Our dicing and die-bonding lines move 200 mm wafers, taped to film frames, between machines by hand.
We need a 25-slot wafer frame cassette to load, lock, carry and set straight into the machines; we will buy about 2,000 a year.

1. It holds 25 film frames: 296 mm round with four flats, 276 mm across flats, 1.2 mm thick, about 0.2 kg each with wafer.
2. It stands on the machine's elevator table, inside a footprint 288 mm wide and 276 mm deep. The lowest frame rests 12.5 mm above the table and the others follow every 6.3 mm, all within 0.3 mm from 15 to 60 °C. It may rock by 0.2 mm at most.
3. A gripper draws the frames out through the front. A seated frame lies flush with the cassette's front, with 1 to 2.5 mm of total side play.
4. The machine bay is 240 mm high.
5. One gloved hand carries it full. Empty, it weighs at most 4 kg. Whatever carries the load takes three times the full weight without lasting bend.
6. Frames are locked in for carrying. A locked frame moves at most 3 mm front to back, and all 25 stay in if the cassette is tipped slowly onto its front.
7. The lock works by hand on a standing cassette, with at most 15 N, in 40 mm of free space beside it and 20 mm in front. Nothing comes loose.
8. Full cassettes stack three high without sliding off.
9. Nothing shed by the hand or the carrying gear may fall on the top wafer.
10. It is rinsed with deionised water, wiped with isopropanol and blown dry. No grease or paint.
11. This is a better-than-middling product: accuracy comes before price, but price is compared. The maker is a machining shop that works in lots of 50 and assembles with hand tools.

---

**What the frames and the machine leave open**

1. *Loads.* The frames weigh 25 × 0.2 = 5 kg. With about 3.5 kg of cassette the full weight is 8.5 kg, or 83 N. Three times that is 250 N; I design the carrying parts for 260 N. Tipped onto its front, the cassette puts 49 N of frames on the lock.

2. *No room behind or in front.* A seated frame is 276 mm deep and so is the footprint. A back wall or a front door would lie outside it. Both the rear stop and the lock must therefore act on the frame's round shoulders, between its flats.

**Two ribbed walls**

3. *Aluminium, not moulded plastic.* The top frame rests 163.7 mm up. From 20 to 60 °C aluminium grows 163.7 × 23×10⁻⁶ × 40 = 0.15 mm there, half the allowance. Polypropylene, at about 100×10⁻⁶, grows 0.65 mm and fails.

4. *Extruded, then milled.* Cutting the slots from solid plate turns 25 × 4.8 × 7.6 × 276 mm, a quarter of a litre, into chips on every wall. At 4,000 walls a year an extrusion die is the better buy. The 6063-T6 section carries the ribs, and milling brings the grooves to size. One rib at mid-height is extruded 19 mm longer than the rest and cut back to them, except for a tongue at the right front that backs the lock wire.

5. *Slot sizes.* Grooves are 4.8 mm high, ribs 1.5 mm, and groove bottoms 278 mm apart, which gives 2 mm of side play. The grooves are 7.6 mm deep, so a frame pushed fully to one side still rests on 5.6 mm of the other rib. A 5 mm web makes the wall 12.6 mm thick. At the front the ribs taper over 6 mm, and 0.6 mm bevels open each mouth to 6 mm high.

6. *Ties.* Two 16 × 6 mm bars join the walls at the foot, let 1 mm into each. The top plate joins them above.

**Seating a round rim**

7. Two upright 12 mm stops are let into the ribs. Each has a 30° facet, tangent to the 148 mm rim radius 74 mm behind the frame's centre. The pair centres a frame that is pushed fully home. The section has a facet at front and rear, so one piece serves both sides.

**One wire at one corner**

8. *Choice.* A door folded back against a wall adds its thickness to the 288 mm. A lift-out rod can be lost. I use a bent wire that turns on an upright axis at the right front. Parked, its leg lies in a 4 mm groove outside the right wall, nominally 0.4 mm inside the footprint. To close, it is lifted and swung round the front of the wall. The swing needs 26 mm beside the cassette and 11 mm in front.

9. *Holding.* The closed leg stands 0.6 mm off all 25 rims. It is just past the line from its pivot to the frame centre, so the frames push it against its stop. One corner is enough because the left grooves stop the frames from moving aside.

10. *Wire size.* The leg meets the rim at an angle, so 49 N of frames press on it with 49 / 0.64 = 76 N. As a free beam 184 mm long, 3.5 mm thick, it would see 76 × 184 / 8 / 4.21 = 415 MPa, which spring-hard 301 stainless bears. But it would bow about 4.4 mm, and a 3 mm wire 1.85 times as much. That would let the middle frames 4.4 / 0.64 = 7 mm further forward and pull the upper hook upward in its bore. The hook sits 10 mm deep; I estimate that it would let go at about 100 N of frames, so a hard knock on the front could spill them. The right wall's tongue therefore backs the closed leg at mid-height, with a gap of 0.25 mm. It is 1 mm thick and in line with a rib, so the frames slide past it. On either side of it the leg bows only 4.4 × 0.415 / 2⁴ = 0.11 mm more.

11. *Latch.* The wire's flattened lower end drops into one of two detents, 1.5 mm deep, in a catch under the right wall. A spring of 0.6 mm wire holds it down. Its rate is 70,000 × 0.6⁴ / (8 × 4.9³ × 4.5) = 2.1 N/mm, so lifting starts at about 5.5 N and clears the detent at about 9 N. The wall stops the lift at 2.2 mm. In its detent the parked leg has 0.15 × 30 / 12 = 0.4 mm of play outward. From a detent that held it 0.1 mm inside the footprint it could swing 0.3 mm out, so the detent is turned 0.5 mm further inward at the leg, and the play ends 0.5 − 0.3 = 0.2 mm inside. The eye and the hook have 0.1 mm of play each, which can use that up. Inward, the floor of the groove stops the leg; the wall is cut clear of the wire's bends, which would otherwise touch it first.

**Handles that disappear**

12. *Folding.* A fixed handle with 40 mm of room for a gloved hand and a 7 mm grip, measured from the top plate's floor at 195.5 mm, ends 242.5 mm up. That is above the bay's 240 mm, and it prevents stacking. Two U-shaped handles therefore fold outward into a tray-shaped top plate. Folded, they end at 203.5 mm, below the walls' 205 mm. Lifted, the grips meet over the middle.

13. *Lean.* The grips slant 3.5°, so the carried cassette leans back about 3°, toward its stops.

14. *Strength at 260 N.* The top plate is weakest where its ribs are cut away for the grips: 130 N × 67 mm on that section gives 28 MPa. Each 3.5 mm pivot pin passes through wall, handle leg and rib, in double shear at about 6 MPa. The four M4 end screws see about 7 MPa. A grip, as a 91 mm beam with 130 / cos 27.5° = 147 N at its middle, sees 147 × 91 / 4 / 62 = 54 MPa. 6063-T6 yields at about 170 MPa, the handles' 6061-T6 at 240 MPa.

**Cover and stacking**

15. A 2 mm sheet slides into channels above the top slot. Four screws threaded through the channel roofs press it onto its ledges. Its right front corner is cut away for the wire. The cut's inner corner is 121 mm from the centre, outside the wafer's 100 mm.

16. A 5 mm pin stands 5.5 mm out of each wall and enters a 6 mm socket under the next cassette. The walls carry the weight.

**Making 2,000 a year in lots of 50**

- Walls, top plate and stops: extruded 6063-T6, sawn and milled. Every gap is open to a cutter.
- Lower bars: sawn flat bar, milled to length, ends tapped in a jig.
- Handles and catch: milled from 6061-T6, with inside corners rounded for the cutter.
- Cover: laser cut 5052-H32.
- Wire: end coined and pierced, then three bends in one plane.
- Spring: coiled 301 stainless with closed ends.
- Finish: aluminium anodised black, the catch hard anodised; stainless passivated.
- Bought: slotted spring pins, grooved stacking pins, stainless socket screws.

**Assembly**

1. Lay the handles in the top plate and drive the four pivot pins.
2. Screw on the left wall, then the lower bars, then the right wall, on a flat table. Use thread locker on all screws.
3. Fit the rear stops from inside, with screws from outside, and drive the stacking pins.
4. Slide in the cover and tighten its screws lightly.
5. Put the spring in its bore and the wire's hook in the upper bore. Flex the lower arm under the wall, then screw on the catch with its post through eye and spring.
6. Pass a gauge frame through every slot.

**Check against the brief**

1. 25 frames: met.
2. Footprint: met only nominally, 288 × 276 mm, so the walls' tolerances must run inward. The parked wire isn't shown to stay inside; its eye, hook bore and detent must fit closer. Slot heights: nominally right; heat takes 0.15 of the 0.3 mm, the rest is to be tested. Rocking: to be tested. The right wall's foot stops short of the front, where the catch hangs 0.2 mm clear of the table.
3. Side play: met, 2 mm. Flush front: met nominally for a frame against both stops; one left 1 mm to the side touches only one stop and stands 1 × tan 60° = 1.7 mm forward. Whether the machine takes that is to be asked of the buyer; if not, the grooves must be shallower, though the least side play allowed, 1 mm, still leaves 0.5 × tan 60° = 0.9 mm.
4. Height: met, 210.5 mm over the stacking pins.
5. Empty mass: met, 3.5 kg. Triple load: met by calculation. One-handed carrying: not met for large hands. The grips are 83 mm wide inside, but a large hand is about 95 mm broad even without a glove, so handles and top plate must be widened, and carrying then tested. The hand must also hold the grips together with about 42 × tan 27.5° = 22 N each.
6. Locked movement: met nominally. It is about 2.2 mm on a level cassette, side play included; front down, the tongue's gap and the wire's remaining bow add (0.25 + 0.11) / 0.64 = 0.6 mm, which makes 2.8 mm. Whether the tolerances of walls, wire and frame fit in the last 0.2 mm must be worked out before release. Front-down tipping: to be tested, and with it this movement and how hard a knock on the front the hook stands.
7. Lock force: about 9 N, 10 N at full lift, to be tested. Space: met for the wire, to be tested with a gloved hand. No loose pieces: met; at full lift 10 − 2.2 = 7.8 mm of the hook stays in its bore.
8. Stacking: met; the pins leave 0.5 mm of play each way.
9. Wafer covered: met. A sliver of tape is exposed at the cut corner.
10. No grease or paint: met. Isopropanol: met; anodised aluminium and stainless steel withstand it. Rinsing and drying: to be tested; the slots are open along their inner side, but the lock's bores and the gaps round the stops can hold water. The hook's bore, closed below, needs a drain hole.
11. Cost: not costed; it must be, extrusion dies included, before prices can be compared.

Two further trade-offs: only 1 mm of wall remains between the wire's parking groove and the slots, and only weight holds a frame down in its 4.8 mm groove.

design.py (build123d, millimetres) builds the pieces and their assembly, and ends with product, the parts list, where each made piece names the folder of its shop programs. Its other words: bodies: what moves as one, the first standing still; joins: how the copies of a body hold; joints: a tree, each at 0 in the pose drawn; after: joints that move first; holds_by: the pair that keeps a setting, or hand, or load; flexible: thin and springy; stops: copies that meet at the end of a range; springs: their two ends; order: each copy with the way it comes from, and how far; show: about six seconds of the product at work; comes_out: pulls right out; prop: only held or worked on; carries: the load of its use; yearly: how many are made in a year; spec: the ratings, loads, sizes and flows of such a product; turn: leaves its place by turning.

FILE: design.py
"""Film frame cassette for 8 inch wafers, 25 slots, with folding handles and a swing wire lock."""
from math import radians, tan

from build123d import *


WIDTH, DEPTH, HEIGHT = 288, 276, 205
EDGE_R = 0.5  # corners of the extrusions

# Side plates; the grooves are frame slots 200, 278 between their bottoms
SLOTS, PITCH, FIRST_SLOT = 25, 6.3, 12.5
GROOVE_W, GROOVE_DEEP, WEB = 4.8, 7.6, 5
SIDE_T = GROOVE_DEEP + WEB
SPAN = WIDTH - 2 * SIDE_T
LEDGE_Z, RIM_Z = 181.5, 193  # floor and roof of the cover's channel
SHOULDER_R, FOOT_R = 2, 1
LEAD_IN = 6
RIB_BEVEL = 0.6  # on both edges of each rib's end, to steer a frame up or down
STEP_Y, STEP_Z, STEP_CHAMFER = -86, 180, 1
STEP_R = 3.5  # left by the cutter

# ISO 4762 screws by thread size
HEAD_D, KEY = {3: 5.5, 4: 7}, {3: 2.5, 4: 3}
CORE_D, CLEAR_D = {3: 2.5, 4: 3.3}, {3: 3.4, 4: 4.5}
SINK_D, SINK_DEEP = {3: 6, 4: 8}, {3: 3.2, 4: 4.5}
RUN_OUT = {3: 1.5, 4: 2.5}  # drilled beyond the thread
TOP_THREAD, BAR_THREAD, STOP_THREAD = 10, 9, 8
SCREW_L, STOP_SCREW_L = 16, 8

# Top plate: a tray whose two ribs are cut into pads
TOP_W, TOP_H, TOP_FLOOR, TOP_WALL = 110, 11, 2.5, 5
PAD_Y, PAD_W, PAD_R = 29, 24, 2
GAP_X, GAP_W = 79.5, 30  # where the grips lie

# Handles, on spring pins ISO 8752
HANDLE_L, HANDLE_W, HANDLE_T, LEG_W = 55.5, 99, 8, 8
HANDLE_R, HANDLE_EDGE_R = 8, 1
FINGERS, FINGER_PITCH, GRIP_W, CUSP_R = 4, 20, 7, 3
GRIP_SLANT = 3.5  # held level, the grips tip the open front upward
HEEL_L = 3.7  # short enough to lift off the tray as the handle rises
PIVOT_X, PIVOT_D = 30, 3.5
PIVOT_L, PIVOT_WALL, PIVOT_SLIT, PIVOT_SUNK, PIVOT_HOLE = 32, 0.75, 0.4, 0.5, 3.8
PIVOT_MOUTH = 4.2  # leads the pin in; driven on through, it drops out between the pads
PIVOT_Z = RIM_Z + TOP_FLOOR + HANDLE_T / 2

# Lower bars, located in a shallow housing along each side plate's foot
BAR_W, BAR_T, BAR_Z, BAR_YS = 16, 6, 6.5, (-16, 120)
HOUSING_W, HOUSING_DEEP = 6.4, 1
BAR_L = SPAN + 2 * HOUSING_DEEP
BAR_SCREW_PITCH = 8

# Rear stops, let into the ribs
STOP_W, STOP_L, STOP_Y, STOP_Z = 12, 162, 78, 90
FACET_L, FACET_ANGLE = 4, 30  # tangent to the seated frame's rim
STOP_SCREW_PITCH = 120
SEAT_W, SEAT_L, SEAT_R = 12.4, 169, 3.5

# Cover, pressed onto the ledges by the tips of four screws
COVER_W, COVER_T, COVER_R = 276.5, 2, 2
CUTAWAY_X, CUTAWAY_Y = 85.5, -86
CLAMP_X = 4.2
CLAMP_SINK = 6.5
CLAMP_YS_LEFT, CLAMP_YS_RIGHT = (-118, 118), (-77, 118)

# Stacking pins: grooved pins ISO 8741, driven to the floor of a drilled hole
PIN_D, PIN_L, PIN_SUNK, PIN_Y = 5, 12, 6.5, 12
PIN_GROOVE = 0.3
SOCKET_D, SOCKET_DEEP = 6, 7  # takes the pin of the cassette below

# Lock: lift the wire and swing it round the nose to its stop; a spring drops its lower arm into the catch
LOCK_Y, LOCK_ARM, UPPER_ARM_Z = -116.5, 30, 186
WIRE_D, WIRE_R = 3.5, 7  # a size up from 3, which would bow almost twice as much
PARKED = 82  # direction of the arms from +x
DETENT_PARKED = 82.45  # turned further in, so that the leg's play ends inside the footprint
LOCKED = 138  # just past centre, so that the frames press the wire against its stop
LOWER_ARM_Z, LOCK_LIFT, WIRE_CHAMFER = 2.25, 2.2, 0.2
HOOK_L, HOOK_HOLE, HOOK_HOLE_DEEP, HOOK_MOUTH = 9, 3.7, 10.7, 4.7
FLAT_L, FLAT_W, FLAT_T, FLAT_BLEND = 19, 6.9, 1.4, 4.2  # the lower end is coined
EYE_D, FLAT_TAIL = 3.2, 3.5
PARK_Y, PARK_W, PARK_DEEP, PARK_TOP, PARK_R = -89, 10, 4, 189, 2.5  # groove for the parked leg and its bends
BEND_TOP, BEND_DEEP = 11, 5  # below the slots the groove is deeper, clear of the lower bend
SPRING_D, SPRING_WIRE, SPRING_COILS, SPRING_FREE, SPRING_L, SPRING_BORE = 5.5, 0.6, 4.5, 10, 7.5, 6
LOCK_X = (WIDTH - SIDE_T) / 2
SPRING_Z = LOWER_ARM_Z + WIRE_D / 2
SPRING_TOP = SPRING_Z + SPRING_L
NOSE_Y, NOSE_Z = PARK_Y + PARK_W / 2, SPRING_Z + LOCK_LIFT  # the foot is cut away over the swinging arm

# Tongue, left from a long rib of the right plate: backs the closed leg at mid-height, 0.25 off it
TONGUE_R, TONGUE_Y, TONGUE_W = 28, 18, 8  # from the lock's axis
TONGUE_T, TONGUE_BEVEL = 1, 0.35  # thinner than the rib, so that frames pass clear of it
TONGUE_Z = FIRST_SLOT + 13 * PITCH - (PITCH - GROOVE_W) / 2
TONGUE_STOCK = 19  # the long rib's reach beyond the others, as extruded

# Lock catch, under the right plate's nose: a post for the wire, two detents and a stop between them
CATCH_L, CATCH_TOE, CATCH_R, CATCH_CLEAR = 66, 12, 3.5, 0.2
POST_D = 3  # the post reaches the plate and props the toe
DETENT_W, DETENT_DEEP, DETENT_TAIL, DETENT_R = 7.2, 1.5, 4.5, 1.2
BAY_L, WEDGE_L = 21, 31  # room for the parked arm; the stop's reach behind the post
CATCH_SCREW_YS, CATCH_SCREW_L, CATCH_THREAD = (38, 49), 8, 5.5
CONE_D, CONE_KEY, CONE_SUNK = 6.72, 2, 0.1  # head of ISO 10642 M3
DETENT_Z = SPRING_Z - FLAT_T
LAND_Z = DETENT_Z + DETENT_DEEP
FOOT_STEPS = [(NOSE_Y, NOSE_Z), (LOCK_Y - CATCH_TOE + CATCH_L + CATCH_CLEAR, LAND_Z)]

# Film frame 200
FRAME_BORE, FRAME_D, FRAME_FLATS, FRAME_T = 250, 296, 276, 1.2
STEP_NOTCH, VEE_NOTCH, NOTCH_FLANK = (-60.4, -122.5), (63.5, -120.5), 30
NOTCH_R, NOTCH_SHOULDER_R = 1.5, 14
FRAME_SLOT = 20
FRAME_Z = FIRST_SLOT + (FRAME_SLOT - 1) * PITCH

# (y, z) of the screws through each side plate
TOP_SCREWS = [(s * PAD_Y, RIM_Z + TOP_H / 2) for s in (-1, 1)]
BAR_SCREWS = [(y + s * BAR_SCREW_PITCH / 2, BAR_Z) for y in BAR_YS for s in (-1, 1)]
STOP_SCREWS = [(STOP_Y, STOP_Z + s * STOP_SCREW_PITCH / 2) for s in (-1, 1)]

CORNER = (Align.MIN, Align.MIN)
ON_BASE = (Align.CENTER, Align.MIN)


def tapped_holes(size, depth):
    """Blind threads at the current locations."""
    CounterBoreHole(CORE_D[size] / 2, size / 2, depth, depth + RUN_OUT[size])


def side_section(stock=0):
    """The side plates' extrusion; stock is what the grooves keep for milling."""
    with BuildSketch() as section:
        Rectangle(SIDE_T, HEIGHT, align=CORNER)
        inner, outer = section.vertices().group_by(Axis.Y)[-1].sort_by(Axis.X)
        fillet(outer, SHOULDER_R)
        fillet(section.vertices().sort_by_distance(inner)[0], EDGE_R)
        fillet(section.vertices().group_by(Axis.Y)[0], FOOT_R)
        with Locations([(0, FIRST_SLOT + i * PITCH + stock) for i in range(SLOTS)]):
            Rectangle(GROOVE_DEEP - stock, GROOVE_W - 2 * stock, align=CORNER, mode=Mode.SUBTRACT)
        with Locations((0, LEDGE_Z)):
            Rectangle(GROOVE_DEEP, RIM_Z - LEDGE_Z, align=CORNER, mode=Mode.SUBTRACT)
        if stock:  # the long rib, cut back but for the right plate's tongue
            with Locations((0, TONGUE_Z)):
                Rectangle(TONGUE_STOCK, PITCH - GROOVE_W + 2 * stock, align=(Align.MAX, Align.CENTER))
    return section.sketch


def side_plate(clamp_ys):
    """What both side plates share, right-handed: x runs outward from the rib tips."""
    with BuildPart() as plate:
        with BuildSketch(Plane.XZ):
            add(side_section())
        extrude(amount=DEPTH / 2, both=True)
        with BuildSketch(), Locations((0, -DEPTH / 2)):
            Polygon((0, 0), (LEAD_IN, 0), (0, LEAD_IN), align=None)
        extrude(amount=HEIGHT, mode=Mode.SUBTRACT)
        rib_ends = plate.edges().filter_by(Axis((0, 0, 0), (1, -1, 0)))
        chamfer(rib_ends.filter_by_position(Axis.Z, BAR_Z, FIRST_SLOT + SLOTS * PITCH), RIB_BEVEL)
        with BuildSketch(Plane.YZ), Locations((0, BAR_Z)):
            Rectangle(DEPTH, HOUSING_W)
        extrude(amount=HOUSING_DEEP, mode=Mode.SUBTRACT)
        with BuildSketch(Plane.YZ), Locations((STOP_Y, STOP_Z)):
            RectangleRounded(SEAT_W, SEAT_L, SEAT_R)
        extrude(amount=GROOVE_DEEP, mode=Mode.SUBTRACT)
        for size, places in ((4, TOP_SCREWS), (3, BAR_SCREWS + STOP_SCREWS)):
            with Locations(Plane.YZ.offset(SIDE_T)), Locations(places):
                CounterBoreHole(CLEAR_D[size] / 2, SINK_D[size] / 2, SINK_DEEP[size])
        with Locations([(CLAMP_X, y, HEIGHT) for y in clamp_ys]):
            CounterBoreHole(3 / 2, SINK_D[3] / 2, CLAMP_SINK, HEIGHT - RIM_Z)
        with Locations((SIDE_T / 2, PIN_Y, HEIGHT)):
            Hole(PIN_D / 2, PIN_SUNK)
        with Locations((SIDE_T / 2, PIN_Y, 0)):
            Hole(SOCKET_D / 2, SOCKET_DEEP)
    return plate.part


def lock_tongue():
    """Backs the closed wire's leg; placed as in the right plate, its root inside a rib."""
    with BuildPart() as tongue:
        with Locations((SIDE_T / 2, LOCK_Y + TONGUE_Y, TONGUE_Z)):
            Box(LOCK_ARM, TONGUE_W, TONGUE_T, align=(Align.MAX, Align.CENTER, Align.CENTER))
        chamfer(tongue.edges().filter_by(Axis.X), TONGUE_BEVEL)
        with Locations((SIDE_T / 2, LOCK_Y, TONGUE_Z)):
            Cylinder(TONGUE_R, PITCH, mode=Mode.INTERSECT)
    return tongue.part


def make_left_plate():
    with BuildPart() as plate:
        add(side_plate(CLAMP_YS_LEFT))
        mirror(about=Plane.YZ, mode=Mode.REPLACE)
    return plate.part


def make_right_plate():
    with BuildPart() as plate:
        add(side_plate(CLAMP_YS_RIGHT))
        add(lock_tongue())
        with BuildSketch(Plane.YZ):
            with Locations((STEP_Y, STEP_Z)):
                RectangleRounded(DEPTH, HEIGHT, STEP_R, align=(Align.MAX, Align.MIN))
            with Locations((STEP_Y, HEIGHT), (-DEPTH / 2, STEP_Z)):
                RegularPolygon(STEP_CHAMFER, 4)
        extrude(amount=SIDE_T, mode=Mode.SUBTRACT)
        with BuildSketch(Plane.YZ.offset(SIDE_T)), Locations((PARK_Y, 0)):
            RectangleRounded(PARK_W, 2 * PARK_TOP, PARK_R)
        extrude(amount=-PARK_DEEP, mode=Mode.SUBTRACT)
        with BuildSketch(Plane.YZ.offset(SIDE_T)), Locations((PARK_Y, 0)):
            RectangleRounded(PARK_W, 2 * BEND_TOP, PARK_R)
        extrude(amount=-BEND_DEEP, mode=Mode.SUBTRACT)
        with BuildSketch(Plane.YZ), Locations(FOOT_STEPS):
            Rectangle(DEPTH, HEIGHT, align=(Align.MAX, Align.MAX))
        extrude(amount=SIDE_T, mode=Mode.SUBTRACT)
        with Locations((SIDE_T / 2, LOCK_Y, 0)):
            Hole(SPRING_BORE / 2, SPRING_TOP)
            with Locations([Pos(0, y, LAND_Z) * Rot(X=180) for y in CATCH_SCREW_YS]):
                tapped_holes(3, CATCH_THREAD)
            with Locations((0, 0, STEP_Z)):
                CounterSinkHole(HOOK_HOLE / 2, HOOK_MOUTH / 2, HOOK_HOLE_DEEP, 90)
    return plate.part


def top_section():
    """The top plate's extrusion."""
    with BuildSketch() as section:
        Rectangle(TOP_W, TOP_FLOOR, align=ON_BASE)
        with GridLocations(TOP_W - TOP_WALL, 0, 2, 1):
            Rectangle(TOP_WALL, TOP_H, align=ON_BASE)
        with GridLocations(2 * PAD_Y, 0, 2, 1):
            Rectangle(PAD_W, TOP_H, align=ON_BASE)
        levels = section.vertices().group_by(Axis.Y)
        fillet(levels[0] + levels[-1], EDGE_R)
    return section.sketch


def pivot_mouths():
    """Where the handle pins enter the walls, front first; y, the side of a pin's slit, points up, away from the load."""
    return [Pos(x, 0, PIVOT_Z) * Rot(Z=turn) * Pos(Y=-TOP_W / 2) * Rot(X=90) for turn in (0, 180) for x in (-PIVOT_X, PIVOT_X)]


def make_top_plate():
    with BuildPart() as plate:
        with BuildSketch(Plane.YZ):
            add(top_section())
        extrude(amount=SPAN / 2, both=True)
        with BuildSketch(Plane.XY.offset(TOP_FLOOR)):
            Rectangle(SPAN, TOP_W - 2 * TOP_WALL)
            with GridLocations(2 * GAP_X, 2 * PAD_Y, 3, 2):
                RectangleRounded(2 * GAP_X - GAP_W, PAD_W, PAD_R, mode=Mode.SUBTRACT)
        extrude(amount=TOP_H, mode=Mode.SUBTRACT)
        with Locations((0, 0, -RIM_Z)), Locations(pivot_mouths()):
            CounterSinkHole(PIVOT_D / 2, PIVOT_MOUTH / 2, TOP_W / 2, 90)
        with Locations([Pos(s * SPAN / 2, y, z - RIM_Z) * Rot(Y=s * 90) for s in (-1, 1) for y, z in TOP_SCREWS]):
            tapped_holes(4, TOP_THREAD)
    return plate.part


def handle_outline():
    """A U with a slanted, scalloped grip; the pivot lies on the y axis."""
    side, slope = HANDLE_W / 2, tan(radians(GRIP_SLANT))
    finger_ys = [(i - (FINGERS - 1) / 2) * FINGER_PITCH for i in range(FINGERS)]
    inside = side - LEG_W
    finger_r = inside - finger_ys[-1]
    finger_xs = [HANDLE_L - GRIP_W - finger_r + y * slope for y in finger_ys]
    with BuildSketch() as outline:
        Polygon((-HEEL_L, -side), (HANDLE_L - side * slope, -side), (HANDLE_L + side * slope, side), (-HEEL_L, side), align=None)
        fillet(outline.vertices().sort_by(Axis.X)[-2:], HANDLE_R)
        Polygon((-HEEL_L, -inside), (finger_xs[0], -inside), (finger_xs[-1], inside), (-HEEL_L, inside),
                align=None, mode=Mode.SUBTRACT)
        with Locations(*zip(finger_xs, finger_ys)):
            Circle(finger_r, mode=Mode.SUBTRACT)
        fillet(outline.vertices().filter_by_position(Axis.Y, finger_ys[0], finger_ys[-1]), CUSP_R)
    return outline.sketch


def make_handle():
    with BuildPart() as handle:
        with BuildSketch(Plane.XY.offset(-HANDLE_T / 2)):
            add(handle_outline())
        extrude(amount=HANDLE_T)
        heels = handle.edges().group_by(Axis.X)[0]
        fillet(handle.edges().filter_by(Plane.XY) - heels, HANDLE_EDGE_R)
        with BuildSketch(Plane.XZ), Locations((HANDLE_T / 2 - HEEL_L, 0)):
            Rectangle(HANDLE_T, HANDLE_T, align=(Align.MAX, Align.CENTER))
            Circle(HANDLE_T / 2, mode=Mode.SUBTRACT)
        extrude(amount=HANDLE_W, both=True, mode=Mode.SUBTRACT)
        with Locations(Plane.XZ):
            Hole(PIVOT_HOLE / 2)
    return handle.part


def make_lower_bar():
    with BuildPart() as bar:
        Box(BAR_L, BAR_W, BAR_T)
        fillet(bar.edges().filter_by(Axis.X), EDGE_R)
        with Locations([Pos(X=s * BAR_L / 2) * Rot(Y=s * 90) for s in (-1, 1)]), GridLocations(0, BAR_SCREW_PITCH, 1, 2):
            tapped_holes(3, BAR_THREAD)
    return bar.part


def stop_section():
    """The rear stops' extrusion, with a facet for either hand."""
    half, rise = STOP_W / 2, FACET_L * tan(radians(FACET_ANGLE))
    with BuildSketch() as section:
        Polygon((half, -half), (half, half), (rise - half, half), (-half, half - FACET_L),
                (-half, FACET_L - half), (rise - half, -half), align=None)
        fillet(section.vertices(), EDGE_R)
    return section.sketch


def make_rear_stop():
    with BuildPart() as stop:
        with BuildSketch():
            add(stop_section())
        extrude(amount=STOP_L / 2, both=True)
        with Locations(Plane.YZ.offset(STOP_W / 2)), GridLocations(0, STOP_SCREW_PITCH, 1, 2):
            tapped_holes(3, STOP_THREAD)
    return stop.part


def make_cover():
    with BuildPart() as cover:
        with BuildSketch() as outline:
            Rectangle(COVER_W, DEPTH)  # rear edge
            with Locations((CUTAWAY_X, CUTAWAY_Y)):
                Rectangle(WIDTH, DEPTH, align=(Align.MIN, Align.MAX), mode=Mode.SUBTRACT)
            fillet(outline.vertices(), COVER_R)
        extrude(amount=COVER_T)
    return cover.part


def make_lock_wire():
    """The eye below and the hook above lie on the z axis, the arms point along x."""
    flat_end = FLAT_L - FLAT_TAIL
    with BuildPart() as wire:
        with BuildLine(Plane.XZ):
            FilletPolyline((flat_end + FLAT_BLEND, LOWER_ARM_Z), (LOCK_ARM, LOWER_ARM_Z), (LOCK_ARM, UPPER_ARM_Z),
                           (0, UPPER_ARM_Z), (0, UPPER_ARM_Z - WIRE_R - HOOK_L), radius=WIRE_R)
        with BuildSketch(Plane.YZ.offset(flat_end + FLAT_BLEND)) as rod, Locations((0, LOWER_ARM_Z)):
            Circle(WIRE_D / 2)
        sweep()
        chamfer(wire.faces().filter_by(Plane.XY).edges(), WIRE_CHAMFER)
        with BuildSketch(Plane.YZ.offset(flat_end)) as flat, Locations((0, DETENT_Z)):
            Rectangle(FLAT_W, FLAT_T, align=ON_BASE)
        extrude(amount=-FLAT_L)
        loft([flat.sketch, rod.sketch])
        Hole(EYE_D / 2, NOSE_Z)
    return wire.part


def catch_outline():
    """The post stands at the origin."""
    with BuildSketch() as outline:
        with Locations((0, -CATCH_TOE)):
            Rectangle(SIDE_T, CATCH_L, align=ON_BASE)
        fillet(outline.vertices().group_by(Axis.Y)[0], CATCH_R)
        with Locations(Rot(Z=DETENT_PARKED) * Pos(CATCH_TOE, DETENT_W / 2)):
            RectangleRounded(BAY_L, SIDE_T, CATCH_R, align=(Align.MIN, Align.MAX), mode=Mode.SUBTRACT)
    return outline.sketch


def detent_outline():
    """Room for the wire's flat end, lying along x."""
    with BuildSketch() as outline, Locations((-DETENT_TAIL, 0)):
        RectangleRounded(FLAT_L + FLAT_BLEND, DETENT_W, DETENT_R, align=(Align.MIN, Align.CENTER))
    return outline.sketch


def make_lock_catch():
    with BuildPart() as catch:
        with BuildSketch(Plane.XY.offset(CATCH_CLEAR)):
            add(catch_outline())
        extrude(amount=DETENT_Z - CATCH_CLEAR)
        with BuildSketch(Plane.XY.offset(DETENT_Z)) as lands:
            add(catch_outline())
            for angle in (DETENT_PARKED, LOCKED):
                add(detent_outline(), rotation=angle, mode=Mode.SUBTRACT)
        extrude(amount=DETENT_DEEP)
        with BuildSketch(Plane.XY.offset(LAND_Z)):
            add(lands.faces().sort_by(Axis.Y)[-1])
            Rectangle(SIDE_T, WEDGE_L, align=ON_BASE, mode=Mode.INTERSECT)
        extrude(amount=NOSE_Z - CATCH_CLEAR - LAND_Z)
        with BuildSketch(Plane.XY.offset(DETENT_Z)):
            Circle(POST_D / 2)
        extrude(amount=SPRING_TOP - DETENT_Z)
        with Locations([Pos(0, y, CATCH_CLEAR) * Rot(X=180) for y in CATCH_SCREW_YS]):
            CounterSinkHole(CLEAR_D[3] / 2, CONE_D / 2 + CONE_SUNK, counter_sink_angle=90)
    return catch.part


def make_lock_spring():
    with BuildPart() as spring:
        with BuildSketch():
            Circle(SPRING_D / 2)
            Circle(SPRING_D / 2 - SPRING_WIRE, mode=Mode.SUBTRACT)
        extrude(amount=SPRING_L)
    return spring.part


def make_film_frame():
    reach = FRAME_D - FRAME_BORE
    flare = reach * tan(radians(NOTCH_FLANK))
    with BuildPart() as frame:
        with BuildSketch() as ring:
            Circle(FRAME_D / 2)
            Rectangle(FRAME_FLATS, FRAME_FLATS, mode=Mode.INTERSECT)
            with Locations(STEP_NOTCH):
                Polygon((0, 0), (-reach, 0), (flare, -reach), align=None, mode=Mode.SUBTRACT)
            with Locations(VEE_NOTCH):
                Polygon((0, 0), (-flare, -reach), (flare, -reach), align=None, mode=Mode.SUBTRACT)
            fillet(ring.vertices().filter_by_position(Axis.Y, 1 - FRAME_FLATS / 2, VEE_NOTCH[1] + 1), NOTCH_R)
            fillet(ring.vertices().group_by(Axis.Y)[0], NOTCH_SHOULDER_R)
            Circle(FRAME_BORE / 2, mode=Mode.SUBTRACT)
        extrude(amount=FRAME_T)
    return frame.part


def make_pivot_pin():
    with BuildPart() as pin:
        with BuildSketch():
            Circle(PIVOT_D / 2)
        extrude(amount=-PIVOT_L)
        chamfer(pin.edges().filter_by(GeomType.CIRCLE), PIVOT_WALL / 2)
        with BuildSketch():
            Circle(PIVOT_D / 2 - PIVOT_WALL)
            Rectangle(PIVOT_SLIT, PIVOT_D, align=ON_BASE)
        extrude(amount=-PIVOT_L, mode=Mode.SUBTRACT)
    return pin.part


def make_stacking_pin():
    with BuildPart() as pin:
        with BuildSketch():
            Circle(PIN_D / 2)
        extrude(amount=PIN_L)
        chamfer(pin.edges().filter_by(GeomType.CIRCLE), PIN_D / 10)
        with BuildSketch(), PolarLocations(PIN_D / 2, 3):
            RegularPolygon(PIN_GROOVE, 4)
        extrude(amount=PIN_L / 2, mode=Mode.SUBTRACT)
    return pin.part


def make_screw(size, length):
    with BuildPart() as screw:
        with BuildSketch():
            Circle(HEAD_D[size] / 2)
        extrude(amount=size)
        with BuildSketch():
            Circle(size / 2)
        extrude(amount=-length)
        rims = screw.edges().filter_by(GeomType.CIRCLE).sort_by(Axis.Z)
        chamfer([rims[0], rims[-1]], size / 10)
        with BuildSketch(Plane.XY.offset(size)):
            RegularPolygon(KEY[size] / 2, 6, major_radius=False)
        extrude(amount=-size / 2, mode=Mode.SUBTRACT)
    return screw.part


def make_catch_screw(size=3):
    with BuildPart() as screw:
        with BuildSketch():
            Circle(size / 2)
        extrude(amount=-CATCH_SCREW_L)
        chamfer(screw.edges().sort_by(Axis.Z)[0], size / 10)
        Cone(size / 2, CONE_D / 2, (CONE_D - size) / 2, align=(Align.CENTER, Align.CENTER, Align.MAX))
        with BuildSketch():
            RegularPolygon(CONE_KEY / 2, 6, major_radius=False)
        extrude(amount=-size / 2, mode=Mode.SUBTRACT)
    return screw.part


def side_screws(size, places):
    """Seats of the screw heads, left plate first."""
    return [Pos(s * (WIDTH / 2 - SINK_DEEP[size]), y, z) * Rot(Y=s * 90) for s in (-1, 1) for y, z in places]


if __name__ == "__main__":
    handle, bar, stop = make_handle(), make_lower_bar(), make_rear_stop()
    pivot, pin, m3_sunk = make_pivot_pin(), make_stacking_pin(), make_catch_screw()
    m4, m3, m3_short = make_screw(4, SCREW_L), make_screw(3, SCREW_L), make_screw(3, STOP_SCREW_L)
    clamps = [(s * (SPAN / 2 + CLAMP_X), y) for s, ys in ((-1, CLAMP_YS_LEFT), (1, CLAMP_YS_RIGHT)) for y in ys]
    assembly = Compound(children=[
        Pos(X=-SPAN / 2) * make_left_plate(),  # Left plate-1
        Pos(X=SPAN / 2) * make_right_plate(),  # Right plate-1
        Pos(Z=RIM_Z) * make_top_plate(),  # Top plate-1
        Pos(-PIVOT_X, 0, PIVOT_Z) * Rot(Y=180) * handle,  # Handle-1
        Pos(PIVOT_X, 0, PIVOT_Z) * handle,  # Handle-2
        *[place * Pos(Z=-PIVOT_SUNK) * pivot for place in pivot_mouths()],  # Pivot pin
        *[Pos(0, y, BAR_Z) * bar for y in BAR_YS],  # Lower bar
        Pos(-WIDTH / 2 + WEB + STOP_W / 2, STOP_Y, STOP_Z) * Rot(Z=180) * stop,  # Rear stop-1
        Pos(WIDTH / 2 - WEB - STOP_W / 2, STOP_Y, STOP_Z) * stop,  # Rear stop-2
        Pos(Z=LEDGE_Z) * make_cover(),  # Cover-1
        Pos(LOCK_X, LOCK_Y) * Rot(Z=PARKED) * make_lock_wire(),  # Lock wire-1
        Pos(LOCK_X, LOCK_Y, SPRING_Z) * make_lock_spring(),  # Lock spring-1
        Pos(LOCK_X, LOCK_Y) * make_lock_catch(),  # Lock catch-1
        *[Pos(LOCK_X, LOCK_Y + y, CATCH_CLEAR + CONE_SUNK) * Rot(X=180) * m3_sunk for y in CATCH_SCREW_YS],  # Catch screw
        *[Pos(s * (WIDTH - SIDE_T) / 2, PIN_Y, HEIGHT - PIN_SUNK) * pin for s in (-1, 1)],  # Stacking pin
        *[place * m4 for place in side_screws(4, TOP_SCREWS)],  # Top screw
        *[place * m3 for place in side_screws(3, BAR_SCREWS)],  # Bar screw
        *[place * m3_short for place in side_screws(3, STOP_SCREWS)],  # Stop screw
        *[Pos(x, y, LEDGE_Z + COVER_T + SCREW_L) * m3 for x, y in clamps],  # Cover screw
        Pos(Z=FRAME_Z) * make_film_frame(),  # Film frame-1
    ])


def copies(name, first, last):
    return [f"{name}-{i}" for i in range(first, last + 1)]


HANDLES_MEET, HANDLE_OVER = 117.5, 168.3  # against each other; alone, against the pads
LOCK_SHUT = LOCKED - PARKED - 360  # clockwise, round the nose
BLACK = "#26272c anodised aluminium"
LEFT, RIGHT, FRONT, BACK, BELOW, ABOVE = [-1, 0, 0], [1, 0, 0], [0, -1, 0], [0, 1, 0], [0, 0, -1], [0, 0, 1]

product = {
    "name": "Film frame cassette, 8 inch, 25 slots",
    "yearly": 2000,
    "pieces": {
        "Left plate": {"folder": "left_plate", "material": "aluminium 6063-T6", "finish": BLACK},
        "Right plate": {"folder": "right_plate", "material": "aluminium 6063-T6", "finish": BLACK},
        "Top plate": {"folder": "top_plate", "material": "aluminium 6063-T6", "finish": BLACK},
        "Handle": {"folder": "handle", "material": "aluminium 6061-T6", "finish": BLACK},
        "Lower bar": {"folder": "lower_bar", "material": "aluminium 6063-T6", "finish": BLACK},
        "Rear stop": {"folder": "rear_stop", "material": "aluminium 6063-T6", "finish": BLACK},
        "Cover": {"folder": "cover", "material": "aluminium 5052-H32", "finish": BLACK},
        "Lock wire": {"folder": "lock_wire", "material": "stainless spring steel 301", "finish": "stainless steel", "flexible": True},
        "Lock spring": {"folder": "lock_spring", "material": "stainless spring steel 301", "finish": "stainless steel"},
        "Lock catch": {"folder": "lock_catch", "material": "aluminium 6061-T6", "finish": BLACK},
        "Film frame": {"bought": "film frame 200", "material": "stainless steel 420", "finish": "stainless steel",
                       "grams": 151, "prop": True},
        "Pivot pin": {"bought": f"slotted spring pin ISO 8752 {PIVOT_D} x {PIVOT_L}, stainless",
                      "material": "stainless spring steel 301", "finish": "stainless steel", "grams": 1.7},
        "Stacking pin": {"bought": f"grooved pin ISO 8741 {PIN_D} x {PIN_L}, stainless",
                         "material": "stainless steel 303", "finish": "stainless steel", "grams": 1.8},
        # Every screw takes thread locker, which is not listed as a join; cover screws 0.3 Nm
        **{name: {"bought": f"ISO4762 M{size}x{length}", "material": "stainless steel 304", "finish": "stainless steel"}
           for name, size, length in (("Top screw", 4, SCREW_L), ("Bar screw", 3, SCREW_L),
                                      ("Stop screw", 3, STOP_SCREW_L), ("Cover screw", 3, SCREW_L))},
        "Catch screw": {"bought": f"ISO10642 M3x{CATCH_SCREW_L}", "material": "stainless steel 304", "finish": "stainless steel"},
    },
    "bodies": {"rack": ["Left plate-1"], "left handle": ["Handle-1"], "right handle": ["Handle-2"],
               "wire": ["Lock wire-1"], "film frame": ["Film frame-1"]},
    # Both kinds of pin are about 0.3 over their holes until driven, and are drawn as fitted
    "joins": [["Stacking pin-1", "Left plate-1", "press"], ["Stacking pin-2", "Right plate-1", "press"],
              *[[name, "Top plate-1", "press"] for name in copies("Pivot pin", 1, 4)]],
    "joints": [
        {"name": "left lift", "type": "hinge", "on": "rack", "moves": "left handle",
         "at": [-PIVOT_X, 0, PIVOT_Z], "axis": BACK, "range": [0, HANDLE_OVER]},
        {"name": "right lift", "type": "hinge", "on": "rack", "moves": "right handle",
         "at": [PIVOT_X, 0, PIVOT_Z], "axis": FRONT, "range": [0, HANDLE_OVER]},
        {"name": "lock", "type": "turn-slide", "on": "rack", "moves": "wire", "at": [LOCK_X, LOCK_Y, STEP_Z], "axis": ABOVE,
         "range": {"slide": [0, LOCK_LIFT], "turn": [LOCK_SHUT, 0]}, "after": {"lock.slide": LOCK_LIFT},
         "holds_by": ["Lock wire-1", "Lock catch-1"]},
        # The frame lies loose on its ribs, with 1 of play to each side and 3.6 above
        {"name": "draw", "type": "slide", "on": "rack", "moves": "film frame",
         "at": [0, 0, FRAME_Z], "axis": FRONT, "range": [0, DEPTH], "comes_out": True},
    ],
    "stops": [
        *[{"joint": joint, "at": at, "between": [name, "Top plate-1"]}
          for joint, name in (("left lift", "Handle-1"), ("right lift", "Handle-2")) for at in (0, HANDLE_OVER)],
        *[{"joint": joint, "at": at, "between": ["Lock wire-1", "Lock catch-1"]}
          for joint, at in (("lock.slide", 0), ("lock.turn", LOCK_SHUT))],
        *[{"joint": joint, "at": at, "between": ["Lock wire-1", "Right plate-1"]}
          for joint, at in (("lock.slide", LOCK_LIFT), ("lock.turn", 0))],
        {"joint": "draw", "at": 0, "between": ["Film frame-1", "Rear stop-1"]},
    ],
    "springs": [{"copy": "Lock spring-1", "from": ["wire", [LOCK_X, LOCK_Y, SPRING_Z]], "to": ["rack", [LOCK_X, LOCK_Y, SPRING_TOP]]}],
    "order": [
        {"put": ["Top plate-1"]},
        {"put": copies("Handle", 1, 2), "from": ABOVE, "travel": 20},
        {"put": copies("Pivot pin", 1, 2), "from": FRONT, "travel": 45},
        {"put": copies("Pivot pin", 3, 4), "from": BACK, "travel": 45},
        {"put": ["Left plate-1"], "from": LEFT, "travel": 30},
        {"put": copies("Top screw", 1, 2), "from": LEFT, "travel": 30},
        {"put": copies("Lower bar", 1, 2), "from": RIGHT, "travel": 30},
        {"put": copies("Bar screw", 1, 4), "from": LEFT, "travel": 30},
        {"put": ["Right plate-1"], "from": RIGHT, "travel": 30},
        {"put": copies("Top screw", 3, 4) + copies("Bar screw", 5, 8), "from": RIGHT, "travel": 30},
        {"put": ["Rear stop-1"], "from": RIGHT, "travel": 30},
        {"put": copies("Stop screw", 1, 2), "from": LEFT, "travel": 30},
        {"put": ["Rear stop-2"], "from": LEFT, "travel": 30},
        {"put": copies("Stop screw", 3, 4), "from": RIGHT, "travel": 30},
        {"put": copies("Stacking pin", 1, 2), "from": ABOVE, "travel": 20},
        {"put": ["Cover-1"], "from": FRONT, "travel": 290},
        {"put": copies("Cover screw", 1, 4), "from": ABOVE, "travel": 30},
        {"put": ["Lock spring-1"], "from": BELOW, "travel": 20},
        # The hook goes in first, then the lower arm is flexed sideways and under the nose
        {"put": ["Lock wire-1"], "from": RIGHT, "travel": 30},
        {"put": ["Lock catch-1"], "from": BELOW, "travel": 20},
        {"put": copies("Catch screw", 1, 2), "from": BELOW, "travel": 20},
        {"put": ["Film frame-1"], "from": FRONT, "travel": 290},
    ],
    "show": [
        {"move": {"draw": 120}, "seconds": 1},
        {"move": {"draw": 0}, "seconds": 1},
        {"move": {"lock.slide": LOCK_LIFT}, "seconds": 0.4},
        {"move": {"lock.turn": LOCK_SHUT}, "seconds": 1.6},
        {"move": {"lock.slide": 0}, "seconds": 0.4},
        {"move": {"left lift": HANDLES_MEET, "right lift": HANDLES_MEET}, "seconds": 1.6},
    ],
    "carries": [{"on": ["Left plate-1", "Right plate-1"], "newtons": 230}],  # its frames and two full cassettes on top
    "spec": {
        "size": [WIDTH, DEPTH, HEIGHT + PIN_L - PIN_SUNK], "wafer": 200, "range_c": [15, 60],
        "grams": 3650,  # with one bare frame
        "mates": [["Left plate-1", "frame slots 200"], ["Right plate-1", "frame slots 200"], ["Film frame-1", "film frame 200"]],
        "loads": [{"on": name, "newtons": 130, "way": ABOVE} for name in copies("Handle", 1, 2)],  # three times the full weight
    },
}
